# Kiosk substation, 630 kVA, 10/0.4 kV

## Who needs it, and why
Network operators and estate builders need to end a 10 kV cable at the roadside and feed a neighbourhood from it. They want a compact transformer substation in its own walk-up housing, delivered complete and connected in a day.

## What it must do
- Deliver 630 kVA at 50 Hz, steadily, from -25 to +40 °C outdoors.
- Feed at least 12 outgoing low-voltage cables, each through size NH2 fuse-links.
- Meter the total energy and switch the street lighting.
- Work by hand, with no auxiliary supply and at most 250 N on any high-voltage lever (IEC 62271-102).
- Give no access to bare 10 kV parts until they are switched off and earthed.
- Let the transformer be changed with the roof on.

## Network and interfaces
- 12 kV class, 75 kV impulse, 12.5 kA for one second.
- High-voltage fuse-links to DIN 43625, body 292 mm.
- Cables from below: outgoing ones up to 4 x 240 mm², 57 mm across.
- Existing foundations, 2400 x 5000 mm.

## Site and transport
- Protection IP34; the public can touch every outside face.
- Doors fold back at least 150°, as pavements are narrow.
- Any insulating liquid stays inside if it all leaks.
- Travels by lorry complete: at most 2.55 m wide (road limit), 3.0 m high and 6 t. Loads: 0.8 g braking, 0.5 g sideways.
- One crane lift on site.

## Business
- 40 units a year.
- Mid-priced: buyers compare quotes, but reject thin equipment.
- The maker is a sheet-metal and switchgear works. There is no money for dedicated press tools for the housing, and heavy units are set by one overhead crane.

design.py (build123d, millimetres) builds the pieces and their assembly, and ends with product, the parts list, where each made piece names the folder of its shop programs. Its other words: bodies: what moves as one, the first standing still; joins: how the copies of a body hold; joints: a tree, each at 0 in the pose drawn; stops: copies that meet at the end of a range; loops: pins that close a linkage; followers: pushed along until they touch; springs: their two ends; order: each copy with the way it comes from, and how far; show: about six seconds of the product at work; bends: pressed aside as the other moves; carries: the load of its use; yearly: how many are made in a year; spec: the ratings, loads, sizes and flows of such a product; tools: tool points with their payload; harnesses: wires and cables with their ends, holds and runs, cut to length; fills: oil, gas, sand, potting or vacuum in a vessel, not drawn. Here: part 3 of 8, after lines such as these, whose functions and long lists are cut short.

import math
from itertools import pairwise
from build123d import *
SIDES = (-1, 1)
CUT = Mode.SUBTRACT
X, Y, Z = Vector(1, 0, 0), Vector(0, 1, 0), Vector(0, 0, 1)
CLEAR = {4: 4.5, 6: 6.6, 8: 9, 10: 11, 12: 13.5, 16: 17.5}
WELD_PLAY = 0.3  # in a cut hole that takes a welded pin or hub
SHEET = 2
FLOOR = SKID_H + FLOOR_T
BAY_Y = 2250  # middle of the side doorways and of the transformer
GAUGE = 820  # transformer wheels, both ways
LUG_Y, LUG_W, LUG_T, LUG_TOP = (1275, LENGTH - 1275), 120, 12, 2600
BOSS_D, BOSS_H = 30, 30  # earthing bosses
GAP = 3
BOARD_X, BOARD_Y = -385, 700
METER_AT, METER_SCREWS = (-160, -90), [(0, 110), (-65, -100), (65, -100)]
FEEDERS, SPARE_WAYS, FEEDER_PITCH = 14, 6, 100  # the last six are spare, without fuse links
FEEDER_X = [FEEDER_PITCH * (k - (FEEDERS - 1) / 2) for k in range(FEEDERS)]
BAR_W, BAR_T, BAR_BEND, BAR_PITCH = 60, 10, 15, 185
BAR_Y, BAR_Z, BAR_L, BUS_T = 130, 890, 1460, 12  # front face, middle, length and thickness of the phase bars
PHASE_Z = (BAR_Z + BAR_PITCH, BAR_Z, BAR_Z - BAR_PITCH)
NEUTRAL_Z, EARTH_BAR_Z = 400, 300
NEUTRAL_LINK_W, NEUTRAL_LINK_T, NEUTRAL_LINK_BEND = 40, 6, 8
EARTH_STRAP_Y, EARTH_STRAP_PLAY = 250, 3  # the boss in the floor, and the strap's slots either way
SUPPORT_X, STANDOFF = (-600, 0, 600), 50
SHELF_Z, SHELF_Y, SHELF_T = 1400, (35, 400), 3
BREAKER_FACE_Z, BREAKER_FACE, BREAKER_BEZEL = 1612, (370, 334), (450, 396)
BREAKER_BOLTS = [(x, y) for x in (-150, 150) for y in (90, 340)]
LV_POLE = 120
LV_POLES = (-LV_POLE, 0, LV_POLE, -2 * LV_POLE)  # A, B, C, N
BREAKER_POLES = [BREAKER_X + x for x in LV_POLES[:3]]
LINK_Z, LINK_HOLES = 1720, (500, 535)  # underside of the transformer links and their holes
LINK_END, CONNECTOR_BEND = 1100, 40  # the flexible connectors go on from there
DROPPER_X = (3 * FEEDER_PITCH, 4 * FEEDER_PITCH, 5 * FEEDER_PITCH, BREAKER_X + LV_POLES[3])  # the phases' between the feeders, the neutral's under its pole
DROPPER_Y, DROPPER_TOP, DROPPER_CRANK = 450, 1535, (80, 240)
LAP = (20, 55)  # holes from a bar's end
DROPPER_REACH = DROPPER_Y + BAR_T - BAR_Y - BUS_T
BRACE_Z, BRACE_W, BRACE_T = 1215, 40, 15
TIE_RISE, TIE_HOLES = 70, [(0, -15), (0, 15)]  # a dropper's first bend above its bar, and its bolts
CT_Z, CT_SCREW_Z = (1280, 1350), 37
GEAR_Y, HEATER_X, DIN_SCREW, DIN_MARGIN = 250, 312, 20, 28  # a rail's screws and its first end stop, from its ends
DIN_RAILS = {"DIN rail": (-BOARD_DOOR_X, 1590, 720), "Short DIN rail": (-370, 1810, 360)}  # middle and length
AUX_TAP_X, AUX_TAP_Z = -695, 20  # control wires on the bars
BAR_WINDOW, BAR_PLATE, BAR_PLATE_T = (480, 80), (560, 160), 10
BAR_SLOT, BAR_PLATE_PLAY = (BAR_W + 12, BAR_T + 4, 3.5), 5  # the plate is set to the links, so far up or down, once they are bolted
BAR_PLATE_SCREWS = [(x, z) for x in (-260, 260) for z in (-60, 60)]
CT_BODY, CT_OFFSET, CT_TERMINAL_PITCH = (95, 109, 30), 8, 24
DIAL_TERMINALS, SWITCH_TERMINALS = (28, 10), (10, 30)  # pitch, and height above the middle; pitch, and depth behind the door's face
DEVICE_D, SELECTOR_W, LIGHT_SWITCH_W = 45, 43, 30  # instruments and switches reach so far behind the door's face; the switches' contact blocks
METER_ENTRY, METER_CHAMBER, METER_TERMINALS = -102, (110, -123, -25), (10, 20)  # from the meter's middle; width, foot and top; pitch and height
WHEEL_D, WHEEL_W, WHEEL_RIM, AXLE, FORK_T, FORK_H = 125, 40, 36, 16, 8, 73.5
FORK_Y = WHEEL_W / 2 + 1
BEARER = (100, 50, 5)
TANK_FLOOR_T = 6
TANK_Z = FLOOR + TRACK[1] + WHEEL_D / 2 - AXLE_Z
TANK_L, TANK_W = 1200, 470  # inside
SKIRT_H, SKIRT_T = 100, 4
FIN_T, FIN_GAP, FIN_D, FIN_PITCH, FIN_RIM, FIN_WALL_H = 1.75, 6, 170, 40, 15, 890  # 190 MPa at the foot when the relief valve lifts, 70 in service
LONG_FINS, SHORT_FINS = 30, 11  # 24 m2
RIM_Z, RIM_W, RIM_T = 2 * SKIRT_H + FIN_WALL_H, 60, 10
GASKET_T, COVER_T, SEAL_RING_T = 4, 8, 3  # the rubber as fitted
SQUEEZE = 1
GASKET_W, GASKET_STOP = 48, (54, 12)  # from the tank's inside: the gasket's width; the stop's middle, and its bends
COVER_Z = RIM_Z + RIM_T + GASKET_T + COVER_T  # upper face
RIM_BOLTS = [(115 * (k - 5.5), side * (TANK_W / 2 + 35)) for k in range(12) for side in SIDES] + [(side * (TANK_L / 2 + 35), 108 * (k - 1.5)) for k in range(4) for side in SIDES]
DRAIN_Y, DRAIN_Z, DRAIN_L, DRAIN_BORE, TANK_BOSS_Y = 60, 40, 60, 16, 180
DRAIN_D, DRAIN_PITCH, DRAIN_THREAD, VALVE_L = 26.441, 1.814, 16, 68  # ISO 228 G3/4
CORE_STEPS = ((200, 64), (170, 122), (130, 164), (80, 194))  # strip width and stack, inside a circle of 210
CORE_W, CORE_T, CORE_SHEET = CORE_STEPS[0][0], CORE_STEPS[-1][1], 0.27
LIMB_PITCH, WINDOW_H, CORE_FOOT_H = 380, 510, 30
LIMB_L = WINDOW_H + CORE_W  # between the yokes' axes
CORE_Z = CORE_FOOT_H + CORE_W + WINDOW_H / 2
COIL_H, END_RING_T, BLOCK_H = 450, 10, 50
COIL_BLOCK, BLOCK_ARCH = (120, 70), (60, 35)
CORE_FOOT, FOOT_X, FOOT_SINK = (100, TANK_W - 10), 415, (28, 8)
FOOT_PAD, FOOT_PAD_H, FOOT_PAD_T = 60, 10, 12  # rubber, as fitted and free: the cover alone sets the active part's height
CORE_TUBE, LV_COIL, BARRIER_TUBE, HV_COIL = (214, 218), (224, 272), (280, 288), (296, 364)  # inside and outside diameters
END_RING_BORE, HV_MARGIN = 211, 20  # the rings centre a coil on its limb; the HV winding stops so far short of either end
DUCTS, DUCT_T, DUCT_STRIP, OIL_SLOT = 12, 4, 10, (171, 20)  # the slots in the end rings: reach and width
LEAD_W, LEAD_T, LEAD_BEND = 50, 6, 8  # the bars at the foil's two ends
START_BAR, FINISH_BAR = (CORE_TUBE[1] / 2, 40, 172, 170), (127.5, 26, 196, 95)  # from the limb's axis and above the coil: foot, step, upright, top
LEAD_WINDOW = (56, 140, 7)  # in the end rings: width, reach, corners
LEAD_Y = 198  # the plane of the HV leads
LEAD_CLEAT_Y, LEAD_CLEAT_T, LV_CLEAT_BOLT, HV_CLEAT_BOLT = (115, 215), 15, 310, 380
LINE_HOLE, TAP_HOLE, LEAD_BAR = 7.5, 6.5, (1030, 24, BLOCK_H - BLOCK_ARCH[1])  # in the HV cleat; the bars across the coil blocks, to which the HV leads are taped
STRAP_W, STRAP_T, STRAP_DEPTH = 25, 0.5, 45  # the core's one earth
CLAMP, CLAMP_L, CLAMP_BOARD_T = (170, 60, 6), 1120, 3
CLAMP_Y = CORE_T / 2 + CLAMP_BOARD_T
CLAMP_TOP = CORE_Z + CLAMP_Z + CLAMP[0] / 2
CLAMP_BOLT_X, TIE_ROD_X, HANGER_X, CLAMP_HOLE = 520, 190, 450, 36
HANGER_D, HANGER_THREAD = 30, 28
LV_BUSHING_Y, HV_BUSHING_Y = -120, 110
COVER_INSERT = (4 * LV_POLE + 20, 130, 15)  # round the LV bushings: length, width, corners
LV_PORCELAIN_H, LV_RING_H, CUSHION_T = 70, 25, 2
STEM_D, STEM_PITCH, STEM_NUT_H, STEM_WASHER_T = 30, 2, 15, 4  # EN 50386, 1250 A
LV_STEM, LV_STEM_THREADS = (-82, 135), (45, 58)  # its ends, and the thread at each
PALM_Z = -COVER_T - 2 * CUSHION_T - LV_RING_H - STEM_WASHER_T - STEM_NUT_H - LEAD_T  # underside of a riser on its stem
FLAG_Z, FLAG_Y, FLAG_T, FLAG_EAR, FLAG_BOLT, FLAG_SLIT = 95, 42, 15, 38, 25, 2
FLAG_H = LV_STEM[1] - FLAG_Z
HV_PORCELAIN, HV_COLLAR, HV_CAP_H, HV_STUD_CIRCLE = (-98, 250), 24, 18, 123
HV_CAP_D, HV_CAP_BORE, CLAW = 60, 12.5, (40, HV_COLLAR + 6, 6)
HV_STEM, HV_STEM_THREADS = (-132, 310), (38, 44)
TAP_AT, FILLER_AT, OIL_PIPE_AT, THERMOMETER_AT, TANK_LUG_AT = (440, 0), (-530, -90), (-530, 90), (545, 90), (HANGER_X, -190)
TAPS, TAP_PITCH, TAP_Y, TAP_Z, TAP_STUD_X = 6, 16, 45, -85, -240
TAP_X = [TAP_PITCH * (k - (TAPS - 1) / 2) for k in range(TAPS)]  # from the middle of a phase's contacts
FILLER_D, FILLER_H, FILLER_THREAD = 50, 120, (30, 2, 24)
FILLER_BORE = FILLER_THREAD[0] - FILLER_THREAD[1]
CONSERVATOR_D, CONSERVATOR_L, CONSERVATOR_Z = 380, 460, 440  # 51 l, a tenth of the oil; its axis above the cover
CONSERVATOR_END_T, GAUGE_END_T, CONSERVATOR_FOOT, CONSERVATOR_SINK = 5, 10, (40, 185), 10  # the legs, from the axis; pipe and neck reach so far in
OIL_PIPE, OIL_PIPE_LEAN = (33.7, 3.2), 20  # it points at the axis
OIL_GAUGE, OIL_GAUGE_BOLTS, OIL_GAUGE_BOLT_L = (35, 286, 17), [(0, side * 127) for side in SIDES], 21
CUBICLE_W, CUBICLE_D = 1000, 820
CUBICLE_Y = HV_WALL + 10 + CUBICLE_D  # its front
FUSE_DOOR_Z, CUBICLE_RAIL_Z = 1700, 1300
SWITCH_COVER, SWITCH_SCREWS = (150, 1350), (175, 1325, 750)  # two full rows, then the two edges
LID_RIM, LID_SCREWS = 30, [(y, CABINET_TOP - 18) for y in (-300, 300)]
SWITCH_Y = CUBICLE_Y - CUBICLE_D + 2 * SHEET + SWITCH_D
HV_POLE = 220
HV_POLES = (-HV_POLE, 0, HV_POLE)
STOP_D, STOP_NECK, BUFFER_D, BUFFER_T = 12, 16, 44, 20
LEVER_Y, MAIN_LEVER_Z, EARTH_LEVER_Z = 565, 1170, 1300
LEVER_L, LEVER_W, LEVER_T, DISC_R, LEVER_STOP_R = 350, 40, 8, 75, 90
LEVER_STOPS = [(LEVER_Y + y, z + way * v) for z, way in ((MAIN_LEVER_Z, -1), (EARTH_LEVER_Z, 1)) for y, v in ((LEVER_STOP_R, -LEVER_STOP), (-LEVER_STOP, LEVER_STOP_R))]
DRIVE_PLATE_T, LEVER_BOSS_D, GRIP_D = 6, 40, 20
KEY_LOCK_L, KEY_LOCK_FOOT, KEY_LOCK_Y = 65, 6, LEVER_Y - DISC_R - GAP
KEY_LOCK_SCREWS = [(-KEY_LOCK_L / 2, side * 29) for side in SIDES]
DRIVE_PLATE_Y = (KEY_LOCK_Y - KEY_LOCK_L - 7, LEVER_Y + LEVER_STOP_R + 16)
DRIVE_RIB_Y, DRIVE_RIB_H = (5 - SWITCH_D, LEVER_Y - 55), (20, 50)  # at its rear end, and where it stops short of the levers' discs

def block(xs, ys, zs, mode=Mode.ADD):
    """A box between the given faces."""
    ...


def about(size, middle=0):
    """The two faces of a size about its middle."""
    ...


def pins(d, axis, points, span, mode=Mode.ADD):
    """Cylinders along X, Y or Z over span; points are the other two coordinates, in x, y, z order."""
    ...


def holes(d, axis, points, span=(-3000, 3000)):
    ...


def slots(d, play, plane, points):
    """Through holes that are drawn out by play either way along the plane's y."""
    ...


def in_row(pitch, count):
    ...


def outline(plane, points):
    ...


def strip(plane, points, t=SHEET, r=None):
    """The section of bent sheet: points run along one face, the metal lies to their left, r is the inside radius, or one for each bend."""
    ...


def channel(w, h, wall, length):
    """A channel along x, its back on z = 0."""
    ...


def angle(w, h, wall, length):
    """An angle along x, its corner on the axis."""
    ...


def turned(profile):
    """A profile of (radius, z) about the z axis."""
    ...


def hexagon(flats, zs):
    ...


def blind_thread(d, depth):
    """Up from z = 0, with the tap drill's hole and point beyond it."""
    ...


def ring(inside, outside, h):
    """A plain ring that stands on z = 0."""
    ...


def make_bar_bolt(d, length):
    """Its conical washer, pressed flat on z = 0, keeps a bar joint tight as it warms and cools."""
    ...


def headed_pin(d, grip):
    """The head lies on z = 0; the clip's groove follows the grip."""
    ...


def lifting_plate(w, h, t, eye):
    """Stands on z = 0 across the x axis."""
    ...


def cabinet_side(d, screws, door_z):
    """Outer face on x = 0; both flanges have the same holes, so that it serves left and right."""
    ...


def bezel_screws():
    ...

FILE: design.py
def busbar(pole=None, ends=()):  # tapped M12 at each feeder, and at those ends that take a link or a lug
    with BuildPart() as part:
        block(about(BAR_L), (0, BUS_T), about(BAR_W))
        holes(12, Y, [(x, 0) for x in FEEDER_X if pole is None or abs(x - DROPPER_X[pole]) > BAR_W / 2])
        if pole is None:
            holes(10, Y, [(x, 0) for x in SUPPORT_X[::2]])  # tapped: the earth bar is bolted straight to the frame
        else:
            holes(CLEAR[10], Y, [(x, 0) for x in SUPPORT_X])
            holes(CLEAR[10], Y, [(DROPPER_X[pole] + x, z) for x, z in TIE_HOLES])
        holes(6, Y, [(AUX_TAP_X, AUX_TAP_Z)])
        if ends:
            holes(12, Y, [(side * (BAR_L / 2 - LAP[0]), 0) for side in ends])
    return part.part


def make_phase_bar_a():
    return busbar(0)


def make_phase_bar_b():
    return busbar(1)


def make_phase_bar_c():
    return busbar(2)


def make_neutral_bar():
    return busbar(3, ends=[1])


def make_earth_bar():
    return busbar(ends=SIDES)


def make_neutral_link():
    """Earths the star point: joggled at 45 degrees from the earth bar's front, at z = 0, to the neutral bar's back, on y = 0."""
    rise, step = NEUTRAL_Z - EARTH_BAR_Z, STANDOFF - BUS_T - NEUTRAL_LINK_T
    points = [(0, rise + LAP[0]), (0, (rise + step) / 2), (step, (rise - step) / 2), (step, -LAP[0])]
    with BuildPart() as part:
        extrude(strip(Plane.YZ, points, NEUTRAL_LINK_T, NEUTRAL_LINK_BEND), NEUTRAL_LINK_W / 2, both=True)
        holes(CLEAR[12], Y, [(0, 0), (0, rise)])
    return part.part


def make_earth_strap():
    """240 mm2 from the earth bar's front, on y = 0, down to the boss in the floor, on z = 0."""
    rise, reach = EARTH_BAR_Z - FLOOR - BOSS_H, EARTH_STRAP_Y - BAR_Y - STANDOFF
    points = [(-NEUTRAL_LINK_T, rise + LAP[0]), (-NEUTRAL_LINK_T, 0), (reach + LAP[0], 0)]
    with BuildPart() as part:
        extrude(strip(Plane.YZ, points, NEUTRAL_LINK_T, NEUTRAL_LINK_BEND), NEUTRAL_LINK_W / 2, both=True)
        slots(CLEAR[12], EARTH_STRAP_PLAY, Plane.XZ, [(0, rise)])
        slots(CLEAR[12], EARTH_STRAP_PLAY, Plane.XY, [(0, reach)])
    return part.part


def dropper_foot(w, *top):
    """From a busbar's back, where it is tapped M10, to the plane of the droppers, then up through the points of top."""
    points = [(BAR_T, -BAR_W / 2), (BAR_T, TIE_RISE), (DROPPER_REACH, TIE_RISE), *top]
    extrude(strip(Plane.YZ, points, BAR_T, BAR_BEND), w / 2, both=True)
    holes(10, Y, TIE_HOLES)


def dropper(pole):  # cranked over to its pole of the breaker; its top is straight, so that the current transformers slide on
    top, x = DROPPER_TOP - PHASE_Z[pole], BREAKER_POLES[pole] - DROPPER_X[pole]
    middle = [(0, 0), (0, DROPPER_CRANK[0]), (x, DROPPER_CRANK[1]), (x, DROPPER_REACH)]
    with BuildPart() as part:
        dropper_foot(BAR_W + 2 * abs(x), (DROPPER_REACH, top))
        plan = outline(Plane.XY, [(u + BAR_W / 2, y) for u, y in middle] + [(u - BAR_W / 2, y) for u, y in middle[::-1]])
        extrude(plan, top, both=True, mode=Mode.INTERSECT)
        holes(CLEAR[10], Y, [(x, top - lap) for lap in LAP])
        holes(10, Y, [(x, BRACE_Z - PHASE_Z[pole])])
    return part.part


def make_dropper_a():
    return dropper(0)


def make_dropper_b():
    return dropper(1)


def make_dropper_c():
    return dropper(2)


def make_dropper_brace():  # ties the droppers together against the forces of a fault
    with BuildPart() as part:
        block(about(2 * LV_POLE + BAR_W), about(BRACE_W), (0, BRACE_T))
        holes(CLEAR[10], Z, [(x, 0) for x in LV_POLES[:3]])
    return part.part


def make_neutral_dropper():
    top, back = LINK_Z - BAR_T - NEUTRAL_Z, BAR_Y + BUS_T
    with BuildPart() as part:
        dropper_foot(BAR_W, (DROPPER_REACH, top), (LINK_HOLES[1] + LAP[0] - back, top))
        holes(10, Z, [(0, y - back) for y in LINK_HOLES])
    return part.part


def flag_holes():
    """Above the tank's cover."""
    return [FLAG_Z + 52 + z for z in LAP]


def make_lv_link():
    """From the breaker's terminal through the partition; its far end is tapped M10. y as in the board."""
    with BuildPart() as part:
        block(about(BAR_W), (LINK_HOLES[0] - LAP[0], LINK_END), (0, BAR_T))
        holes(CLEAR[10], Z, [(0, y) for y in LINK_HOLES])
        holes(10, Z, [(0, LINK_END - lap) for lap in LAP])
    return part.part


def make_lv_connector():
    """A pack of copper foils from a link down to a bushing's flag: it keeps heat growth, hum and misfit off the porcelain."""
    end, cover_z = BAY_Y + LV_BUSHING_Y - FLAG_Y - BAR_T - BOARD_Y, TANK_Z + COVER_Z - LINK_Z
    with BuildPart() as part:
        section = strip(Plane.YZ, [(LINK_END - sum(LAP), BAR_T), (end, BAR_T), (end, cover_z + flag_holes()[0] - LAP[0])], BAR_T, CONNECTOR_BEND)
        extrude(section, BAR_W / 2, both=True)
        holes(CLEAR[10], Z, [(0, LINK_END - lap) for lap in LAP])
        holes(CLEAR[10], Y, [(0, cover_z + z) for z in flag_holes()])
    return part.part


def make_bar_plate():
    with BuildPart() as part:
        block(about(BAR_PLATE[0]), (0, BAR_PLATE_T), about(BAR_PLATE[1]))
        with BuildSketch(Plane.XZ):
            with GridLocations(LV_POLE, 0, 4, 1):
                RectangleRounded(*BAR_SLOT)
        extrude(amount=-BAR_PLATE_T, mode=CUT)
        slots(CLEAR[6], BAR_PLATE_PLAY, Plane.XZ, BAR_PLATE_SCREWS)
    return part.part


def make_standoff_insulator():
    with BuildPart() as part:
        pins(40, Z, [(0, 0)], (0, STANDOFF))
        with BuildSketch(Plane.XY.offset(15)):
            RegularPolygon(25, 8)
        extrude(amount=20)
        for z in (0, STANDOFF):
            holes(10, Z, [(0, 0)], about(35, z))
    return part.part


def terminal_screw(d):
    """Its head stands a ring terminal's thickness above z = 0."""
    with BuildPart() as part:
        turned([(0, 0), (d / 2, 0), (d / 2, 1), (0.9 * d, 1), (0.9 * d, d), (0, d)])
        block(about(2 * d), about(1), (d - 1.2, d), CUT)
    return part.part

def make_current_transformer():
    (w, d, h), screw = CT_BODY, terminal_screw(5)
    with BuildPart() as part:
        block(about(w), about(d, CT_OFFSET), (0, h))
        block(about(BAR_W + 0.5), about(BAR_T + 0.5), (0, h), CUT)
        holes(48.4, Z, [(0, 0)])
        block(about(70), (7, 13), (h, CT_SCREW_Z + 7))  # bridge of the screw that clamps the bar
        for size, ys in ((4, (BAR_T / 2 - 0.25, 17)), (8, (17, 20))):
            pins(size, Y, [(0, CT_SCREW_Z)], ys)
        with Locations(*[facing((x, CT_OFFSET + d / 2, h / 2), Y) for x in about(CT_TERMINAL_PITCH)]):
            add(screw)
    return part.part


def make_breaker():
    """Draw-out air circuit breaker in its cradle; y = 0 is the door's face, z = 0 the shelf."""
    (w, h), z = BREAKER_FACE, BREAKER_FACE_Z - SHELF_Z
    with BuildPart() as part:
        block(about(390), (24, SHELF_Y[1]), (0, 435))
        block(about(w), (-14, 24), about(h, z))
        block(about(w - 30), (-24, -14), (z - 95, z + 150))  # the breaker's front
        block((-150, -62), (-24, -21), (z - 80, z + 140), CUT)  # trip unit
        block((-140, -72), (-21, -19), (z + 70, z + 115), CUT)  # its display
        pins(10, Y, [(x, z + v) for x in (-128, -106, -84) for v in (-40, -10, 20)], (-23, -21))
        pins(28, Y, [(x, z + 74) for x in (-18, 30)], (-28, -24))  # off and on
        for x in (-18, 30):
            block(about(32, x), (-24, -21), about(20, z + 30), CUT)  # position and spring flags
        block((-45, 70), (-24, -23), (z - 75, z - 5), CUT)
        block((104, 136), (-24, -8), (z - 85, z + 140), CUT)  # the charging lever's bed
        block(about(w - 40), (-14, -8), (z - 160, z - 118), CUT)  # racking panel
        holes(20, Y, [(-120, z - 140), (60, z - 140)], (-8, 15))
        pins(14, Y, [(-35, z - 140)], (-13, -8))
        holes(10, Z, BREAKER_BOLTS, (0, 22))
        top, low = LINK_Z - SHELF_Z, DROPPER_TOP - SHELF_Z
        for x in LV_POLES[:3]:  # rear terminals
            block(about(BAR_W, x), (SHELF_Y[1], LINK_HOLES[1] + LAP[0]), (top - 15, top))
            block(about(BAR_W, x), (SHELF_Y[1], DROPPER_Y), (low + 10, low + 25))
            block(about(BAR_W, x), (DROPPER_Y - 15, DROPPER_Y), (low - sum(LAP), low + 25))
            holes(10, Z, [(x, y) for y in LINK_HOLES])
            holes(10, Y, [(x, low - lap) for lap in LAP], (DROPPER_Y - 15, DROPPER_Y))
    return part.part


def make_charging_lever():
    with BuildPart() as part:
        pins(14, X, [(0, 0)], about(31.8))
        block(about(28), (-8, 4), (0, 195))
    return part.part


def make_breaker_bezel():
    with BuildPart() as part:
        block(about(BREAKER_BEZEL[0]), (-10, 0), about(BREAKER_BEZEL[1]))
        chamfer(part.edges().group_by(Axis.Y)[0], 3)
        block(about(BREAKER_FACE[0] + 12), (-10, 0), about(BREAKER_FACE[1] + 8), CUT)
        holes(4, Y, bezel_screws(), (-9, 0))
    return part.part


def make_feeder_base():
    """Vertical fuse-switch, size 2, for bars at 185 centres; y = 0 is the bars' face, z = 0 the middle bar."""
    poles, bolt = (-BAR_PITCH, 0, BAR_PITCH), make_bar_bolt(12, 30)
    with BuildPart() as part:
        block(about(FEEDER_PITCH - 1), (-130, -15), (-375, 290))
        block(about(86), (-130, -40), (-262.2, 270.2), CUT)
        block(about(86), (-138, -130), (-375, -285))  # shroud of the cable terminals
        block(about(80), (-135, -40), (-375, -288), CUT)
        block(about(64), (-138, -137), (-365, -297), CUT)
        for k in (-1, 0, 1):
            pins(12, Y, [(26 * k, -330 + 25 * k)], (-110, -40))
        for z in poles:
            block(about(40), (-15, 0), about(44, z))
            for side in SIDES:  # NH2 jaws, 80 apart inside
                block(about(14), (-83, -40), (z + side * 40, z + side * 70))
                block(about(6), (-83, -56), (z + side * 40, z + side * 70), CUT)
        holes(CLEAR[12], Y, [(0, z) for z in poles])
        holes(32, Y, [(0, z) for z in poles], (-40, -15))
        with Locations(*[facing((0, -15, z), -Y) for z in poles]):  # its captive bolts, into the bars
            add(bolt)
    return part.part


def make_feeder_lid():
    with BuildPart() as part:
        block(about(85.6), (-160, -44), (-262, 270))
        block(about(81.6), (-104, -44), (-260.5, 268), CUT)  # its skirt slides in the base
        handle = outline(Plane.YZ, [(-131, -115), (-131, 272), (-180, 272), (-200, 245), (-200, -100), (-188, -115)])
        extrude(handle, FEEDER_PITCH / 2 - 2, both=True)
        for z in (-35, 145):  # windows over the upper two fuses
            block(about(62), (-200, -165), about(115, z), CUT)
            block(about(30), (-172, -165), about(50, z - 25))
        block(about(FEEDER_PITCH), (-200, -196), about(8, 55), CUT)
        block(about(56), (-160, -156), (-240, -135), CUT)
        block(about(80), (-202, -200), about(22, 224))  # label holder
        for z in (-BAR_PITCH, 0, BAR_PITCH):  # the clips for the fuses' grip lugs
            for side in SIDES:
                middle = z + side * 32.25
                block(about(30), (-124, -104), about(10, middle), CUT)
                block(about(24), (-124, -104), about(6, middle))
                block(about(19), (-124, -104), about(6, middle), CUT)
                block(about(20), (-116, -106), about(2.5, middle), CUT)
    return part.part


def make_lv_fuse():
    """IEC 60269 size NH2; y = 0 is the blade's rear edge."""
    with BuildPart() as part:
        block(about(6), (-25, 0), about(150))
        block(about(54), (-44, 14), about(68))
        for side in SIDES:
            block(about(6), (-48, -44), (side * 31, side * 33.5))
            block(about(20), (-58, -48), (side * 31, side * 33.5))
    return part.part


def make_instrument():
    screw = terminal_screw(4)
    with BuildPart() as part:
        block(about(72), about(72), (0, 6))
        block(about(62), about(62), (4, 6), CUT)
        block(about(67.6), about(67.6), (-DEVICE_D, 0))
        with Locations(*[facing((x, DIAL_TERMINALS[1], -DEVICE_D), -Z) for x in about(DIAL_TERMINALS[0])]):
            add(screw)
        for side in SIDES:  # sprung barbs behind the door
            block((side * 30.5, side * 33.8), about(24), (-25, 0), CUT)
            barb = [(32.5, -25), (33.8, -25), (33.8, -8), (34.6, -SHEET), (33.8, -SHEET), (33.8, -0.5), (32.5, -0.5)]
            extrude(outline(Plane.XZ, [(side * x, z) for x, z in barb]), 10, both=True)
    return part.part


def make_instrument_dial():
    with BuildPart() as part:
        block(about(62), about(62), (4, 5))
        with Locations((22, -22, 5)):
            with PolarLocations(44, 7, 90, 105):
                Box(7, 1, 0.6, mode=CUT)  # the quadrant's ticks
            with PolarLocations(20, 1, 175):
                Box(40, 1, 1)  # pointer
    return part.part


def make_energy_meter():
    (w, foot, top), (pitch, z) = METER_CHAMBER, METER_TERMINALS
    with BuildPart() as part:
        with BuildSketch():
            RectangleRounded(160, 255, 8)
        extrude(amount=75)
        chamfer(part.edges().group_by(Axis.Z)[-1], 4)
        block(about(160), (-128, -5), (30, 75), CUT)
        block(about(130), (5, 75), (73, 75), CUT)  # display
        pins(12, Z, [(55, 95)], (75, 78))
        holes(4, Z, METER_SCREWS, (0, 10))
        block(about(w), (foot, top), (0, 30), CUT)  # the terminal chamber under the cover
        holes(6, Y, [(x, z) for x in in_row(pitch, len(METER_PINS))], (top, top + 12))
    return part.part


def make_meter_cover():
    with BuildPart() as part:
        extrude(outline(Plane.YZ, [(-125, 30), (-5, 30), (-5, 75), (-42, 75), (-50, 58), (-125, 46)]), 77, both=True)
    return part.part


def panel_switch(plate):
    """The head of a 22 mm device; z = 0 is the door's face."""
    with BuildPart() as part:
        with BuildSketch():
            RectangleRounded(*plate, 4)
        extrude(amount=5)
        pins(22, Z, [(0, 0)], (-16, 0))
        holes(6.1, Z, [(0, 0)], (-15, 5))
    return part.part


def switch_contacts(w, rows):  # screwed on from behind; rows: the way that each looks, and its terminals
    pitch, depth = SWITCH_TERMINALS
    with BuildPart() as part:
        block(about(w), about(w), (-DEVICE_D, -SHEET))
        holes(22, Z, [(0, 0)], (-18, 0))
        for way, count in rows:
            with Locations(facing(way * (w / 2) - Z * depth, way, Z)), GridLocations(0, pitch, 1, count):
                Box(7, 7, 16, mode=CUT)
    return part.part


def make_voltmeter_contacts():
    return switch_contacts(SELECTOR_W, [(-X, 4), (Y, 2)])


def make_light_contacts():
    return switch_contacts(LIGHT_SWITCH_W, [(X, 2)])


def switch_knob(d):
    with BuildPart() as part:
        pins(6, Z, [(0, 0)], (-15, 6))
        pins(d, Z, [(0, 0)], (5.2, 11))
        block(about(8), about(d + 6), (8, 26))
    return part.part


def make_voltmeter_switch():
    return panel_switch((48, 48))


def make_voltmeter_knob():
    return switch_knob(26)


def make_light_switch():
    return panel_switch((30, 44))


def make_light_knob():
    return switch_knob(22)


def make_din_rail(name):  # IEC 60715 hat rail 35 x 7.5
    length = DIN_RAILS[name][2]
    with BuildPart() as part:
        extrude(strip(Plane.YZ, [(-17.5, 6.5), (-13.5, 6.5), (-13.5, 0), (13.5, 0), (13.5, 6.5), (17.5, 6.5)], 1, 0.8), length / 2, both=True)
        holes(5.3, Z, [(x, 0) for x in about(length - 2 * DIN_SCREW)])
    return part.part


def rail_body(w, h, d, nose, shoulder):
    block(about(w), about(h), (0, shoulder + 5.5))
    block(about(w), about(nose), (0, d + 5.5))
    block(about(w), about(32), (0, 5.5), CUT)
    block(about(w), about(35.2), (4.3, 5.5), CUT)


def terminal_height(shoulder):
    return 0.55 * shoulder + 5.5


def make_rail_end_stop():
    with BuildPart() as part:
        rail_body(*END_STOP)
    return part.part


def make_rail_device(tag):
    _, sizes, *rows = RAIL_DEVICES[tag]
    w, h, d, _, shoulder = sizes
    z = terminal_height(shoulder)
    with BuildPart() as part:
        rail_body(*sizes)
        for side, names in zip(ROW_SIDE.values(), rows):
            pitch = w / max(len(names), 1)
            for x in in_row(pitch, len(names)):  # a terminal's mouth, and the way to its screw
                mouth = min(pitch - 1.7, 9)
                block(about(mouth, x), about(16, side * h / 2), about(6.5, z), CUT)
                holes(min(mouth, 6) - 0.5, Z, [(x, side * (h / 2 - 4))], (z, z + d))
                if side < 0 and any(tag in tags for tags, _ in COMBS.values()):
                    block(about(COMB_PIN[0], x), about(2 * COMB_PIN[1], -h / 2), about(COMB_PIN[2], COMB_Z), CUT)
    return part.part


def make_comb(name):  # its pins go into the devices' second clamps, behind those for wires
    count, (w, length, t) = COMBS[name][1], COMB_PIN
    with BuildPart() as part:
        block((0, count * POLE_PITCH), (-COMB[0], 0), about(COMB[1], COMB_Z))
        with Locations((count * POLE_PITCH / 2, length / 2, COMB_Z)), GridLocations(POLE_PITCH, 0, count, 1):
            Box(w, length, t)
    return part.part


def make_service_transformer():  # for a hand lamp
    with BuildPart() as part:
        add(make_rail_device("T1"))
        front = part.faces().sort_by(Axis.Z)[-1].center().Z
        holes(36, Z, [(0, 0)], (front - 12, front))  # the socket
        holes(4.5, Z, [(side * 6.5, 0) for side in SIDES], (front - 28, front))
    return part.part


def make_cabinet_heater():  # keeps the meter above freezing
    w, h, d, _, shoulder = RAIL_DEVICES["E1"][1]
    with BuildPart() as part:
        add(make_rail_device("E1"))
        with Locations((0, 0, shoulder + 15 + d / 2)), GridLocations(w / 4.5, 0, 4, 1):
            Box(w / 6, h, d, mode=CUT)  # between the fins
    return part.part


# Transformer


def make_tank_floor():
    with BuildPart() as part:
        block(about(TANK_L + 30), about(TANK_W + 30), (-TANK_FLOOR_T, 0))
    return part.part


def make_tank_skirt():
    """Half of the band under and over the fin walls."""
    x, y = TANK_L / 2, TANK_W / 2
    with BuildPart() as part:
        extrude(strip(Plane.XY, [(-x, 0), (-x, y), (x, y), (x, 0)], SKIRT_T), SKIRT_H, dir=Z)
    return part.part


def make_drain_skirt():
    with BuildPart() as part:
        add(make_tank_skirt())
        holes(DRAIN_BORE, X, [(DRAIN_Y, DRAIN_Z)], (0, TANK_L))
    return part.part


def fin_wall(length, count):
    """A corrugated wall from x = 0, with hollow fins toward +y."""
    with BuildPart() as part:
        block((0, length), (0, FIN_T), (0, FIN_WALL_H))
        with Locations((length / 2, 0, FIN_WALL_H / 2)):
            with GridLocations(FIN_PITCH, 0, count, 1):
                outward = (Align.CENTER, Align.MIN, Align.CENTER)
                Box(FIN_GAP + 2 * FIN_T, FIN_D + FIN_T, FIN_WALL_H - 2 * FIN_RIM, align=outward)
                Box(FIN_GAP, FIN_D, FIN_WALL_H - 2 * FIN_RIM - 2 * FIN_T, align=outward, mode=CUT)
    return part.part


def make_long_fin_wall():
    return fin_wall(TANK_L + 2 * FIN_T, LONG_FINS)


def make_short_fin_wall():
    return fin_wall(TANK_W, SHORT_FINS)


def tank_lid(zs, w=RIM_W, d=CLEAR[10]):
    """The outline and bolt holes that rim, gasket and cover share."""
    with BuildSketch(Plane.XY.offset(zs[0])) as sketch:
        RectangleRounded(TANK_L + 2 * w, TANK_W + 2 * w, 15)
        with Locations(*RIM_BOLTS):
            Circle(d / 2, mode=CUT)
    extrude(sketch.sketch, zs[1] - zs[0])


def tank_frame(zs, w, d):
    with BuildPart() as part:
        tank_lid(zs, w, d)
        block(about(TANK_L), about(TANK_W), zs, CUT)
    return part.part


def make_tank_rim():  # tapped M10
    return tank_frame((0, RIM_T), RIM_W, 10)


def make_tank_gasket():
    return tank_frame(about(GASKET_T + SQUEEZE, GASKET_T / 2), GASKET_W, CLEAR[10])


def make_gasket_stop():
    """Half a hoop of square bar on the rim, which limits the gasket's squeeze to a fifth."""
    out, r = GASKET_STOP
    with BuildPart() as part:
        with BuildSketch():
            for side, mode in ((1, Mode.ADD), (-1, CUT)):
                RectangleRounded(TANK_L + 2 * out + side * GASKET_T, TANK_W + 2 * out + side * GASKET_T, r + side * GASKET_T / 2, mode=mode)
        extrude(amount=GASKET_T)
        split(bisect_by=Plane.YZ.offset(GAP / 2))
    return part.part


def cover_insert(play=0, mode=Mode.ADD):
    length, w, r = COVER_INSERT
    with BuildSketch() as sketch:
        with Locations((-LV_POLE / 2, LV_BUSHING_Y)):
            RectangleRounded(length + play, w + play, r + play / 2)
    extrude(sketch.sketch, -COVER_T, mode=mode)


def make_cover_insert():
    """Stainless, and welded oil-tight into the cover, so that no magnetic steel rings a single LV stem."""
    with BuildPart() as part:
        cover_insert()
        holes(56, Z, [(x, LV_BUSHING_Y) for x in LV_POLES])  # EN 50386, 1 kV 1250 A
    return part.part


def make_tank_cover():
    with BuildPart() as part:
        tank_lid((-COVER_T, 0))
        cover_insert(WELD_PLAY, CUT)
        holes(74, Z, [(x, HV_BUSHING_Y) for x in HV_POLES])  # EN 50180, 12 kV 250 A
        holes(46, Z, [TAP_AT])
        holes(FILLER_BORE, Z, [FILLER_AT])
        holes(OIL_PIPE[0] - 2 * OIL_PIPE[1], Z, [OIL_PIPE_AT])
        holes(20, Z, [THERMOMETER_AT])  # M20 x 1.5
    return part.part


def make_tank_lug():
    return lifting_plate(90, 100, LUG_T, 40)


def make_filler_neck():
    d, _, depth = FILLER_THREAD
    with BuildPart() as part:
        pins(FILLER_D, Z, [(0, 0)], (0, FILLER_H))
        chamfer(part.edges().group_by(Axis.Z)[-1], 1)
        holes(FILLER_BORE, Z, [(0, 0)])
        holes(d, Z, [(0, 0)], (FILLER_H - depth, FILLER_H))
    return part.part


def make_conservator_shell():
    """The oil swells into it, so the fins bear only its head. Its axis is y."""
    with BuildPart() as part:
        pins(CONSERVATOR_D, Y, [(0, 0)], about(CONSERVATOR_L))
        holes(CONSERVATOR_D - 2 * SHEET, Y, [(0, 0)])
        holes(FILLER_D + WELD_PLAY, Z, [(0, 0)], (0, CONSERVATOR_D))
        with Locations(Rot(Y=-OIL_PIPE_LEAN)):
            holes(OIL_PIPE[0] + WELD_PLAY, Z, [(0, OIL_PIPE_AT[1])], (-CONSERVATOR_D, 0))
    return part.part


def conservator_end(t):
    """A disc from y = 0, with a leg that is welded on the cover."""
    r = CONSERVATOR_D / 2 + 5
    pins(2 * r, Y, [(0, 0)], (0, t))
    near, far = CONSERVATOR_FOOT
    extrude(outline(Plane.XZ, [(-far, 0), (near, -CONSERVATOR_Z), (far, -CONSERVATOR_Z), (far, 0)]), t, dir=Y)


def make_conservator_end():
    with BuildPart() as part:
        conservator_end(CONSERVATOR_END_T)
    return part.part


def make_gauge_end():  # tapped M12 for the oil gauge's hollow bolts
    with BuildPart() as part:
        conservator_end(GAUGE_END_T)
        holes(12, Y, OIL_GAUGE_BOLTS)
    return part.part


def make_oil_pipe():
    """Its mitred foot, at z = 0, stands on the cover."""
    d, wall = OIL_PIPE
    length = round(CONSERVATOR_Z / math.cos(math.radians(OIL_PIPE_LEAN)) - CONSERVATOR_D / 2 + CONSERVATOR_SINK)
    with BuildPart() as part:
        pins(d, Z, [(0, 0)], (-d, length))
        holes(d - 2 * wall, Z, [(0, 0)])
        split(bisect_by=Plane.XY.rotated((0, OIL_PIPE_LEAN, 0)))
    return part.part


def make_drain_nipple():
    neck = DRAIN_L - DRAIN_THREAD
    with BuildPart() as part:
        for d, top in ((30, neck - 5), (23.5, neck)):
            pins(d, Z, [(0, 0)], (0, top))
        pins(DRAIN_D, Z, [(0, 0)], (neck, DRAIN_L))
        chamfer(part.edges().group_by(Axis.Z)[-1], 1.5)
        holes(DRAIN_BORE, Z, [(0, 0)])
    return part.part


def make_drain_plug():
    with BuildPart() as part:
        pins(DRAIN_D, Z, [(0, 0)], (-DRAIN_THREAD, 0))
        pins(32, Z, [(0, 0)], (0, 4))
        with BuildSketch(Plane.XY.offset(4)):
            RegularPolygon(6, 6, major_radius=False)
        extrude(amount=-9, mode=CUT)
    return part.part


def make_drain_valve():
    with BuildPart() as part:
        with BuildSketch(Plane.YZ):
            RegularPolygon(16, 6, major_radius=False)
        extrude(amount=VALVE_L / 2, both=True)
        pins(36, X, [(0, 0)], about(32))
        pins(16, Z, [(0, 0)], (0, 34))
        Sphere(14, mode=CUT)
        holes(20, X, [(0, 0)])
        holes(8, Z, [(0, 0)], (0, 34))
        for side in SIDES:
            holes(DRAIN_D, X, [(0, 0)], (side * VALVE_L / 4, side * VALVE_L / 2))
    return part.part


def make_drain_lever():
    """Ball, stem and lever, shut."""
    with BuildPart() as part:
        Sphere(13.98)
        pins(7.96, Z, [(0, 0)], (0, 44))
        block(about(16), (-10, 92), (38, 42))
        holes(19, Y, [(0, 0)])
    return part.part


def make_bearer():
    with BuildPart() as part:
        channel(*BEARER, GAUGE + 90)
    return part.part


def make_wheel_cheek():
    with BuildPart() as part:
        extrude(outline(Plane.XY, [(-20, -24), (20, -24), (45, FORK_H), (-45, FORK_H)]), FORK_T / 2, both=True)
        holes(AXLE + 0.5, Z, [(0, 0)])
    return part.part


def make_wheel():
    with BuildPart() as part:
        pins(WHEEL_D, Z, [(0, 0)], about(WHEEL_RIM))
        chamfer(part.edges().filter_by(GeomType.CIRCLE), 2)
        pins(2.5 * AXLE, Z, [(0, 0)], about(WHEEL_W))
        holes(AXLE, Z, [(0, 0)])
    return part.part


def make_axle():
    return headed_pin(AXLE, 2 * (FORK_Y + FORK_T))


def core_leg(ends):
    """Stepped packets along x, stacked along y, cut to the outline of the mitres."""
    with BuildPart() as part:
        for w, stack in CORE_STEPS:
            block(about(TANK_L), about(stack), about(w))
        extrude(outline(Plane.XZ, ends), CORE_T, both=True, mode=Mode.INTERSECT)
    return part.part


def make_yoke():
    a, w, y = LIMB_PITCH, CORE_W / 2, CORE_STEPS[0][1] / 2
    with BuildPart() as part:
        add(core_leg([(-a - w, -w), (a + w, -w), (a - w, w), (w, w), (0, 0), (-w, w), (w - a, w)]))
        block(about(STRAP_W + 1, HV_CLEAT_BOLT), (y, y + STRAP_T), (-w, STRAP_DEPTH - w), CUT)  # the sheets part for the earth strap
    return part.part


def make_core_strap():
    """From a bolt in the upper clamp, at the origin, down between two packets of the yoke."""
    y = CLAMP_Y + CLAMP_HOLE - CORE_STEPS[0][1] / 2 - STRAP_T
    with BuildPart() as part:
        extrude(strip(Plane.YZ, [(-15, 0), (y, 0), (y, -STRAP_DEPTH)], STRAP_T, 1), STRAP_W / 2, both=True)
        holes(CLEAR[6], Z, [(0, 0)])
    return part.part


def make_outer_limb():
    a, w = LIMB_L / 2, CORE_W / 2
    return core_leg([(-a - w, -w), (a + w, -w), (a - w, w), (w - a, w)])


def make_middle_limb():
    a, w = LIMB_L / 2, CORE_W / 2
    return core_leg([(-a, 0), (w - a, -w), (a - w, -w), (a, 0), (a - w, w), (w - a, w)])


def oil_ducts(inside, outside):
    """Along the coil, between pressboard strips that are wound in with it; they are drawn as one with their layer."""
    with BuildSketch() as ducts:
        Circle(outside / 2)
        Circle(inside / 2, mode=CUT)
        with PolarLocations((inside + outside) / 4, DUCTS, 180 / DUCTS):
            Rectangle(outside - inside, DUCT_STRIP, mode=CUT)
    return ducts.sketch


def ducted_winding(sizes, h):
    """With ducts half-way through its build, but for the one at the leads."""
    add(ring(*sizes, h))
    extrude(middle_ducts(sizes), h, mode=CUT)


def middle_ducts(sizes):
    return oil_ducts(*about(2 * DUCT_T, sum(sizes) / 2)).faces().sort_by(Axis.Y)[1:]


def make_core_tube():
    """Its strips leave a duct under the LV winding."""
    with BuildPart() as part:
        add(ring(CORE_TUBE[0], LV_COIL[0], COIL_H))
        extrude(oil_ducts(CORE_TUBE[1], LV_COIL[0]), COIL_H, mode=CUT)
        block(about(LEAD_W), (-START_BAR[0], -LV_COIL[1]), (0, COIL_H), CUT)
    return part.part


def make_lv_winding():  # copper foil, as wide as the coil is high, with a bed for the bar at each end
    with BuildPart() as part:
        ducted_winding(LV_COIL, COIL_H)
        for ys in ((0, -START_BAR[0] - LEAD_T), (-FINISH_BAR[0], -LV_COIL[1])):
            block(about(LEAD_W), ys, (0, COIL_H), CUT)
    return part.part


def foil_bar(foot, step, upright, top):
    """Welded along the foil's end; it steps out under the coil block and rises in front of the clamp."""
    with BuildPart() as part:
        points = [(-foot, 0), (-foot, COIL_H + step), (-upright, COIL_H + step), (-upright, COIL_H + top)]
        extrude(strip(Plane.YZ, points, LEAD_T, LEAD_BEND), LEAD_W / 2, both=True)
    return part.part


def make_start_bar():
    return foil_bar(*START_BAR)


def make_finish_bar():
    return foil_bar(*FINISH_BAR)


def make_star_bar():
    with BuildPart() as part:
        block(about(2 * LIMB_PITCH + LEAD_W), about(LEAD_T), about(LEAD_W))
    return part.part


def riser(y, low, reach=0):
    """From low above the coils up to a bushing's stem; its foot reaches along x to the start bar."""
    top = COVER_Z + PALM_Z - CORE_Z - COIL_H / 2
    with BuildPart() as part:
        extrude(strip(Plane.YZ, [(-y, low), (-y, top), (LV_BUSHING_Y + BAR_W / 2, top)], LEAD_T, LEAD_BEND), BAR_W / 2, both=True)
        if reach:
            block((0, reach + math.copysign(LEAD_W / 2, reach)), (-y - LEAD_T, -y), (low, low + BAR_W))
        holes(STEM_D + 1, Z, [(0, LV_BUSHING_Y)])
    return part.part


def phase_riser(k):
    return riser(START_BAR[2] + LEAD_T, START_BAR[3] - BAR_W, LIMB_PITCH * (k - 1) - LV_POLES[k])


def make_riser_a():
    return phase_riser(0)


def make_riser_b():
    return phase_riser(1)


def make_riser_c():
    return phase_riser(2)


def make_neutral_riser():
    return riser(FINISH_BAR[2], FINISH_BAR[3] - LEAD_W)


def lead_cleat(bolt_x):
    """Lies on an upper clamp, and braces the leads against the forces of a fault."""
    block(about(2 * bolt_x + 50), LEAD_CLEAT_Y, (0, LEAD_CLEAT_T))
    holes(CLEAR[6], Z, [(side * bolt_x, CLAMP_Y + CLAMP_HOLE) for side in SIDES])


def make_lv_cleat():
    with BuildPart() as part:
        lead_cleat(LV_CLEAT_BOLT)
        with BuildSketch():
            with Locations(*[(-x, y - 6) for x, y in zip(LV_POLES, [START_BAR[2] + LEAD_T] * 3 + [FINISH_BAR[2]])]):
                RectangleRounded(BAR_W + 0.5, 100, 6, align=(Align.CENTER, Align.MIN))
        extrude(amount=LEAD_CLEAT_T, mode=CUT)
    return part.part


def make_hv_cleat():
    with BuildPart() as part:
        lead_cleat(HV_CLEAT_BOLT)
        holes(LINE_HOLE, Z, [(x, LEAD_Y) for x in HV_POLES])
        holes(TAP_HOLE, Z, [(x + HV_POLE / 2 + u, LEAD_Y) for x in HV_POLES for u in TAP_X])
    return part.part


def make_lead_bar():
    with BuildPart() as part:
        block(about(LEAD_BAR[0]), (0, LEAD_BAR[1]), about(LEAD_BAR[2]))
    return part.part


def make_barrier_tube():
    """Strips on both faces space it from the windings and leave two oil ducts; its collar fills the HV winding's upper margin."""
    with BuildPart() as part:
        add(ring(LV_COIL[1], HV_COIL[1], COIL_H))
        add(ring(*HV_COIL, COIL_H - HV_MARGIN), mode=CUT)
        for ducts in (oil_ducts(LV_COIL[1], BARRIER_TUBE[0]), oil_ducts(BARRIER_TUBE[1], HV_COIL[0]), middle_ducts(HV_COIL)):
            extrude(ducts, COIL_H, mode=CUT)
    return part.part


def make_edge_ring():  # fills the lower margin
    with BuildPart() as part:
        ducted_winding(HV_COIL, HV_MARGIN)
    return part.part


def make_hv_winding():  # enamelled copper wire in layers; 953 turns work at the rated tap
    with BuildPart() as part:
        ducted_winding(HV_COIL, COIL_H - 2 * HV_MARGIN)
    return part.part


def make_end_ring():
    """Its slots let the oil into every duct."""
    reach, w = OIL_SLOT
    with BuildPart() as part:
        with BuildSketch():
            Circle(HV_COIL[1] / 2)
            Circle(END_RING_BORE / 2, mode=CUT)
            RectangleRounded(*LEAD_WINDOW, align=(Align.CENTER, Align.MAX), mode=CUT)
            with PolarLocations(reach / 2, DUCTS - 1, 360 / DUCTS - 90, 360 - 360 / DUCTS):
                SlotOverall(reach, w, mode=CUT)
        extrude(amount=END_RING_T)
    return part.part


def make_coil_block():
    """Stands on the end ring; the bars and the oil pass under its arch."""
    with BuildPart() as part:
        block(about(COIL_BLOCK[0]), about(COIL_BLOCK[1]), (0, BLOCK_H))
        block(about(BLOCK_ARCH[0]), about(COIL_BLOCK[1]), (0, BLOCK_ARCH[1]), CUT)
    return part.part


def make_yoke_clamp():
    """The flange at +z presses on the coils."""
    w, h, t = CLAMP
    with BuildPart() as part:
        extrude(strip(Plane.YZ, [(h, w / 2), (0, w / 2), (0, -w / 2), (h, -w / 2)], t, 8), CLAMP_L / 2, both=True)
        holes(CLEAR[16], Y, [(side * CLAMP_BOLT_X, 0) for side in SIDES])
        holes(CLEAR[16], Z, [(side * TIE_ROD_X, CLAMP_HOLE) for side in SIDES], (0, w))
        for d, x in ((CLEAR[12], HANGER_X), (10, FOOT_X)):
            holes(d, Z, [(side * x, CLAMP_HOLE) for side in SIDES], (-w, 0))
        holes(6, Z, [(side * x, CLAMP_HOLE) for side in SIDES for x in (LV_CLEAT_BOLT, HV_CLEAT_BOLT)], (-w, 0))
    return part.part


def make_clamp_board():
    with BuildPart() as part:
        block(about(2 * LIMB_PITCH + CORE_W), (-CLAMP_BOARD_T, 0), about(CLAMP[0] - 20))
    return part.part


def make_core_foot():
    with BuildPart() as part:
        block(about(CORE_FOOT[0]), about(CORE_FOOT[1]), (0, CORE_FOOT_H - FOOT_PAD_H))
        for d, span in ((CLEAR[10], (0, CORE_FOOT_H)), (FOOT_SINK[0], (0, FOOT_SINK[1]))):
            holes(d, Z, [(0, side * (CLAMP_Y + CLAMP_HOLE)) for side in SIDES], span)
    return part.part


def make_foot_pad():
    with BuildPart() as part:
        block(about(FOOT_PAD), about(FOOT_PAD), (-FOOT_PAD_T, 0))
    return part.part


def make_hanger():
    with BuildPart() as part:
        pins(HANGER_D, Z, [(0, 0)], (0, COVER_Z - COVER_T - CLAMP_TOP))
        chamfer(part.edges().group_by(Axis.Z)[0], 1)
        blind_thread(12, HANGER_THREAD)
    return part.part


def make_lv_porcelain():
    top, spigot = LV_PORCELAIN_H, -SEAL_RING_T - COVER_T + 1
    with BuildPart() as part:
        turned([(16, spigot), (27, spigot), (27, 0), (45, 0), (45, 18), (36, 26), (36, 36), (45, 42), (45, 50), (32, top), (16, top)])
        fillet([edge for edge in part.edges().filter_by(GeomType.CIRCLE) if 0 < edge.center().Z < top], 4)
    return part.part


def make_lv_under_ring():
    with BuildPart() as part:
        pins(85, Z, [(0, 0)], (0, LV_RING_H))
        chamfer(part.edges().filter_by(GeomType.CIRCLE), 2)
        holes(STEM_D + 2, Z, [(0, 0)])
    return part.part


def make_lv_cushion():  # pressboard keeps the porcelain off bare metal
    return ring(STEM_D + 1, 85, CUSHION_T)


def make_hv_cushion():
    return ring(HV_CAP_BORE, 40, CUSHION_T)


def seal_ring(inside, outside):
    with BuildPart() as part:
        pins(outside, Z, [(0, 0)], about(SEAL_RING_T + SQUEEZE, SEAL_RING_T / 2))
        holes(inside, Z, [(0, 0)])
    return part.part


def make_lv_gasket():
    return seal_ring(55, 90)


def make_lv_stem_seal():
    return seal_ring(STEM_D - 0.5, 56)


def stem(d, ends, edge):
    """Threaded at both ends, and plain where the seal grips it."""
    with BuildPart() as part:
        pins(d, Z, [(0, 0)], ends)
        chamfer(part.edges().filter_by(GeomType.CIRCLE), edge)
    return part.part


def make_lv_stem():
    return stem(STEM_D, LV_STEM, 1.5)


def make_hv_stem():
    return stem(12, HV_STEM, 1.2)


def make_stem_washer():
    return ring(STEM_D + 1, 56, STEM_WASHER_T)


def make_stem_nut():
    with BuildPart() as part:
        hexagon(46, (0, STEM_NUT_H))
        holes(STEM_D, Z, [(0, 0)])
    return part.part


def make_lv_flag():
    """Screwed on the stem, and clamped by a bolt across its slit; the palm is tapped M10 for the link."""
    with BuildPart() as part:
        block(about(BAR_W), (-FLAG_Y, FLAG_EAR), (0, FLAG_H))
        block(about(BAR_W), (-FLAG_Y, FLAG_T - FLAG_Y), (0, flag_holes()[1] + LAP[0] - FLAG_Z))
        holes(STEM_D, Z, [(0, 0)])
        holes(10, Y, [(0, z - FLAG_Z) for z in flag_holes()])
        for d, span in ((CLEAR[10], (0, BAR_W)), (10, (-BAR_W, 0))):
            holes(d, X, [(FLAG_BOLT, FLAG_H / 2)], span)
        block(about(FLAG_SLIT), (0, FLAG_EAR), (0, FLAG_H), CUT)
    return part.part

def make_hv_porcelain():
    low, top = HV_PORCELAIN
    sheds = [point for z in (105, 160, 215) for point in ((37, z - 8), (68, z - 14), (68, z - 4), (37, z + 18))]
    with BuildPart() as part:
        turned([(7, low), (26, low), (35, -30), (35, SEAL_RING_T), (52.5, SEAL_RING_T), (52.5, HV_COLLAR), (37, HV_COLLAR), *sheds, (30, top), (7, top)])
        fillet([edge for edge in part.edges().filter_by(GeomType.CIRCLE) if HV_COLLAR + 1 < edge.center().Z < top - 1], 3.5)
    return part.part


def make_hv_gasket():
    return seal_ring(71, 105)


def make_hv_stem_seal():
    return seal_ring(11.5, 50)


def make_hv_cap():
    with BuildPart() as part:
        pins(HV_CAP_D, Z, [(0, 0)], (0, HV_CAP_H))
        fillet(part.edges().group_by(Axis.Z)[-1], 12)
        holes(HV_CAP_BORE, Z, [(0, 0)])
    return part.part


def make_bushing_claw():
    with BuildPart() as part:
        angle(*CLAW, 25)
        holes(CLEAR[10], Z, [(0, CLAW[0] / 2)])
    return part.part


def make_tap_changer():
    """Off-circuit rack switch under the cover; z = 0 is the cover's upper face."""
    foot = TAP_STUD_X - TAP_AT[0]
    with BuildPart() as part:
        block((foot + 20, 30), about(40), about(40, TAP_Z))
        contacts = [(x + HV_POLE / 2 + u - TAP_AT[0], TAP_Z) for x in HV_POLES for u in TAP_X]
        pins(9, Y, contacts, (0, TAP_Y))
        holes(5, Y, contacts, (TAP_Y - 15, TAP_Y))
        block((foot + 20, foot + 32), about(40), (TAP_Z, -COVER_T))  # the far end hangs from a stud
        block((foot - 16, foot + 32), about(40), (-COVER_T - 20, -COVER_T))
        holes(CLEAR[12], Z, [(foot, 0)])
        pins(64, Z, [(0, 0)], (TAP_Z + 20, -COVER_T - SEAL_RING_T))
        pins(45, Z, [(0, 0)], (-COVER_T - SEAL_RING_T, 22))
        holes(16, Z, [(0, 0)], (-20, 22))
    return part.part


def make_tap_gasket():
    return seal_ring(45.5, 64)


def make_tap_knob():
    with BuildPart() as part:
        pins(15.9, Z, [(0, 0)], (-20, 23))
        pins(42, Z, [(0, 0)], (22.2, 40))
        block(about(38), about(12), (40, 62))
    return part.part


def make_tap_nut():
    with BuildPart() as part:
        hexagon(60, (0, 12))
        holes(45, Z, [(0, 0)])
    return part.part


def make_relief_valve():
    with BuildPart() as part:
        turned([(0, -18), (15, -18), (15, 14), (30, 14), (30, 44), (22, 52), (0, 52)])
        hexagon(46, (0, 12))
    return part.part


def make_breather():
    with BuildPart() as part:
        turned([(0, -18), (15, -18), (15, 14), (40, 14), (40, 85), (44, 85), (44, 95), (36, 100), (0, 100)])
        hexagon(46, (0, 12))
    return part.part


def make_oil_gauge():
    """A sight column in a guard; its back lies on z = 0."""
    w, length, t = OIL_GAUGE
    with BuildPart() as part:
        block(about(w), about(length), (0, t))
        fillet(part.edges().filter_by(Axis.Z), 8)
        block(about(w / 2), about(length - 58), (t - 2, t), CUT)  # window
        pins(12, Z, OIL_GAUGE_BOLTS, (-OIL_GAUGE_BOLT_L, 0))
        with BuildSketch(Plane.XY.offset(t)):
            with Locations(*OIL_GAUGE_BOLTS):
                RegularPolygon(9, 6, major_radius=False)
        extrude(amount=5)
    return part.part


def make_thermometer():
    with BuildPart() as part:
        turned([(0, -110), (6, -110), (6, -12), (10, -12), (10, 12), (6, 12), (6, 40), (0, 40)])
        hexagon(27, (0, 12))
        pins(80, X, [(0, 72)], about(24))
        holes(72, X, [(0, 72)], (10, 12))
    return part.part


# HV cubicle


def make_cubicle_side():
    with BuildPart() as part:
        cabinet_side(CUBICLE_D, SWITCH_SCREWS, FUSE_DOOR_Z)
        holes(CLEAR[6], X, LID_SCREWS)
    return part.part


def make_drive_side():
    middle = CUBICLE_Y - CUBICLE_D / 2 - SWITCH_Y
    with BuildPart() as part:
        add(make_cubicle_side())
        holes(LEVER_BOSS_D + 2, X, [(middle - LEVER_Y, z) for z in (MAIN_LEVER_Z, EARTH_LEVER_Z)])
        holes(CLEAR[8], X, [(middle - KEY_LOCK_Y - y, EARTH_LEVER_Z + z) for y, z in KEY_LOCK_SCREWS])  # clear of the screws' tips
    return part.part


def make_drive_plate():
    """Carries both levers, their stops and the key interlock."""
    with BuildPart() as part:
        block((0, DRIVE_PLATE_T), DRIVE_PLATE_Y, (MAIN_LEVER_Z - LEVER_STOP_R - 20, EARTH_LEVER_Z + LEVER_STOP_R + 20))
        fillet(part.edges().filter_by(Axis.X), 10)
        holes(LEVER_BOSS_D + WELD_PLAY, X, [(LEVER_Y, z) for z in (MAIN_LEVER_Z, EARTH_LEVER_Z)])
        holes(STOP_D + WELD_PLAY, X, LEVER_STOPS)
        holes(6, X, [(KEY_LOCK_Y + y, EARTH_LEVER_Z + z) for y, z in KEY_LOCK_SCREWS])
    return part.part


def make_drive_rib():
    """Stands on edge on the cubicle's side, on x = 0, and laps onto the drive plate, which the rods would otherwise tilt."""
    (rear, front), (low, high) = DRIVE_RIB_Y, DRIVE_RIB_H
    step = DRIVE_PLATE_Y[0] - DRIVE_PLATE_T  # clear of the plate's weld
    with BuildPart() as part:
        points = [(0, rear), (low, rear), (high, step), (high, front), (DRIVE_PLATE_T, front), (DRIVE_PLATE_T, step), (0, step)]
        extrude(outline(Plane.XY, points), DRIVE_PLATE_T / 2, both=True)
        fillet(part.edges().filter_by(Axis.Z).filter_by_position(Axis.X, low, high), 10)
    return part.part
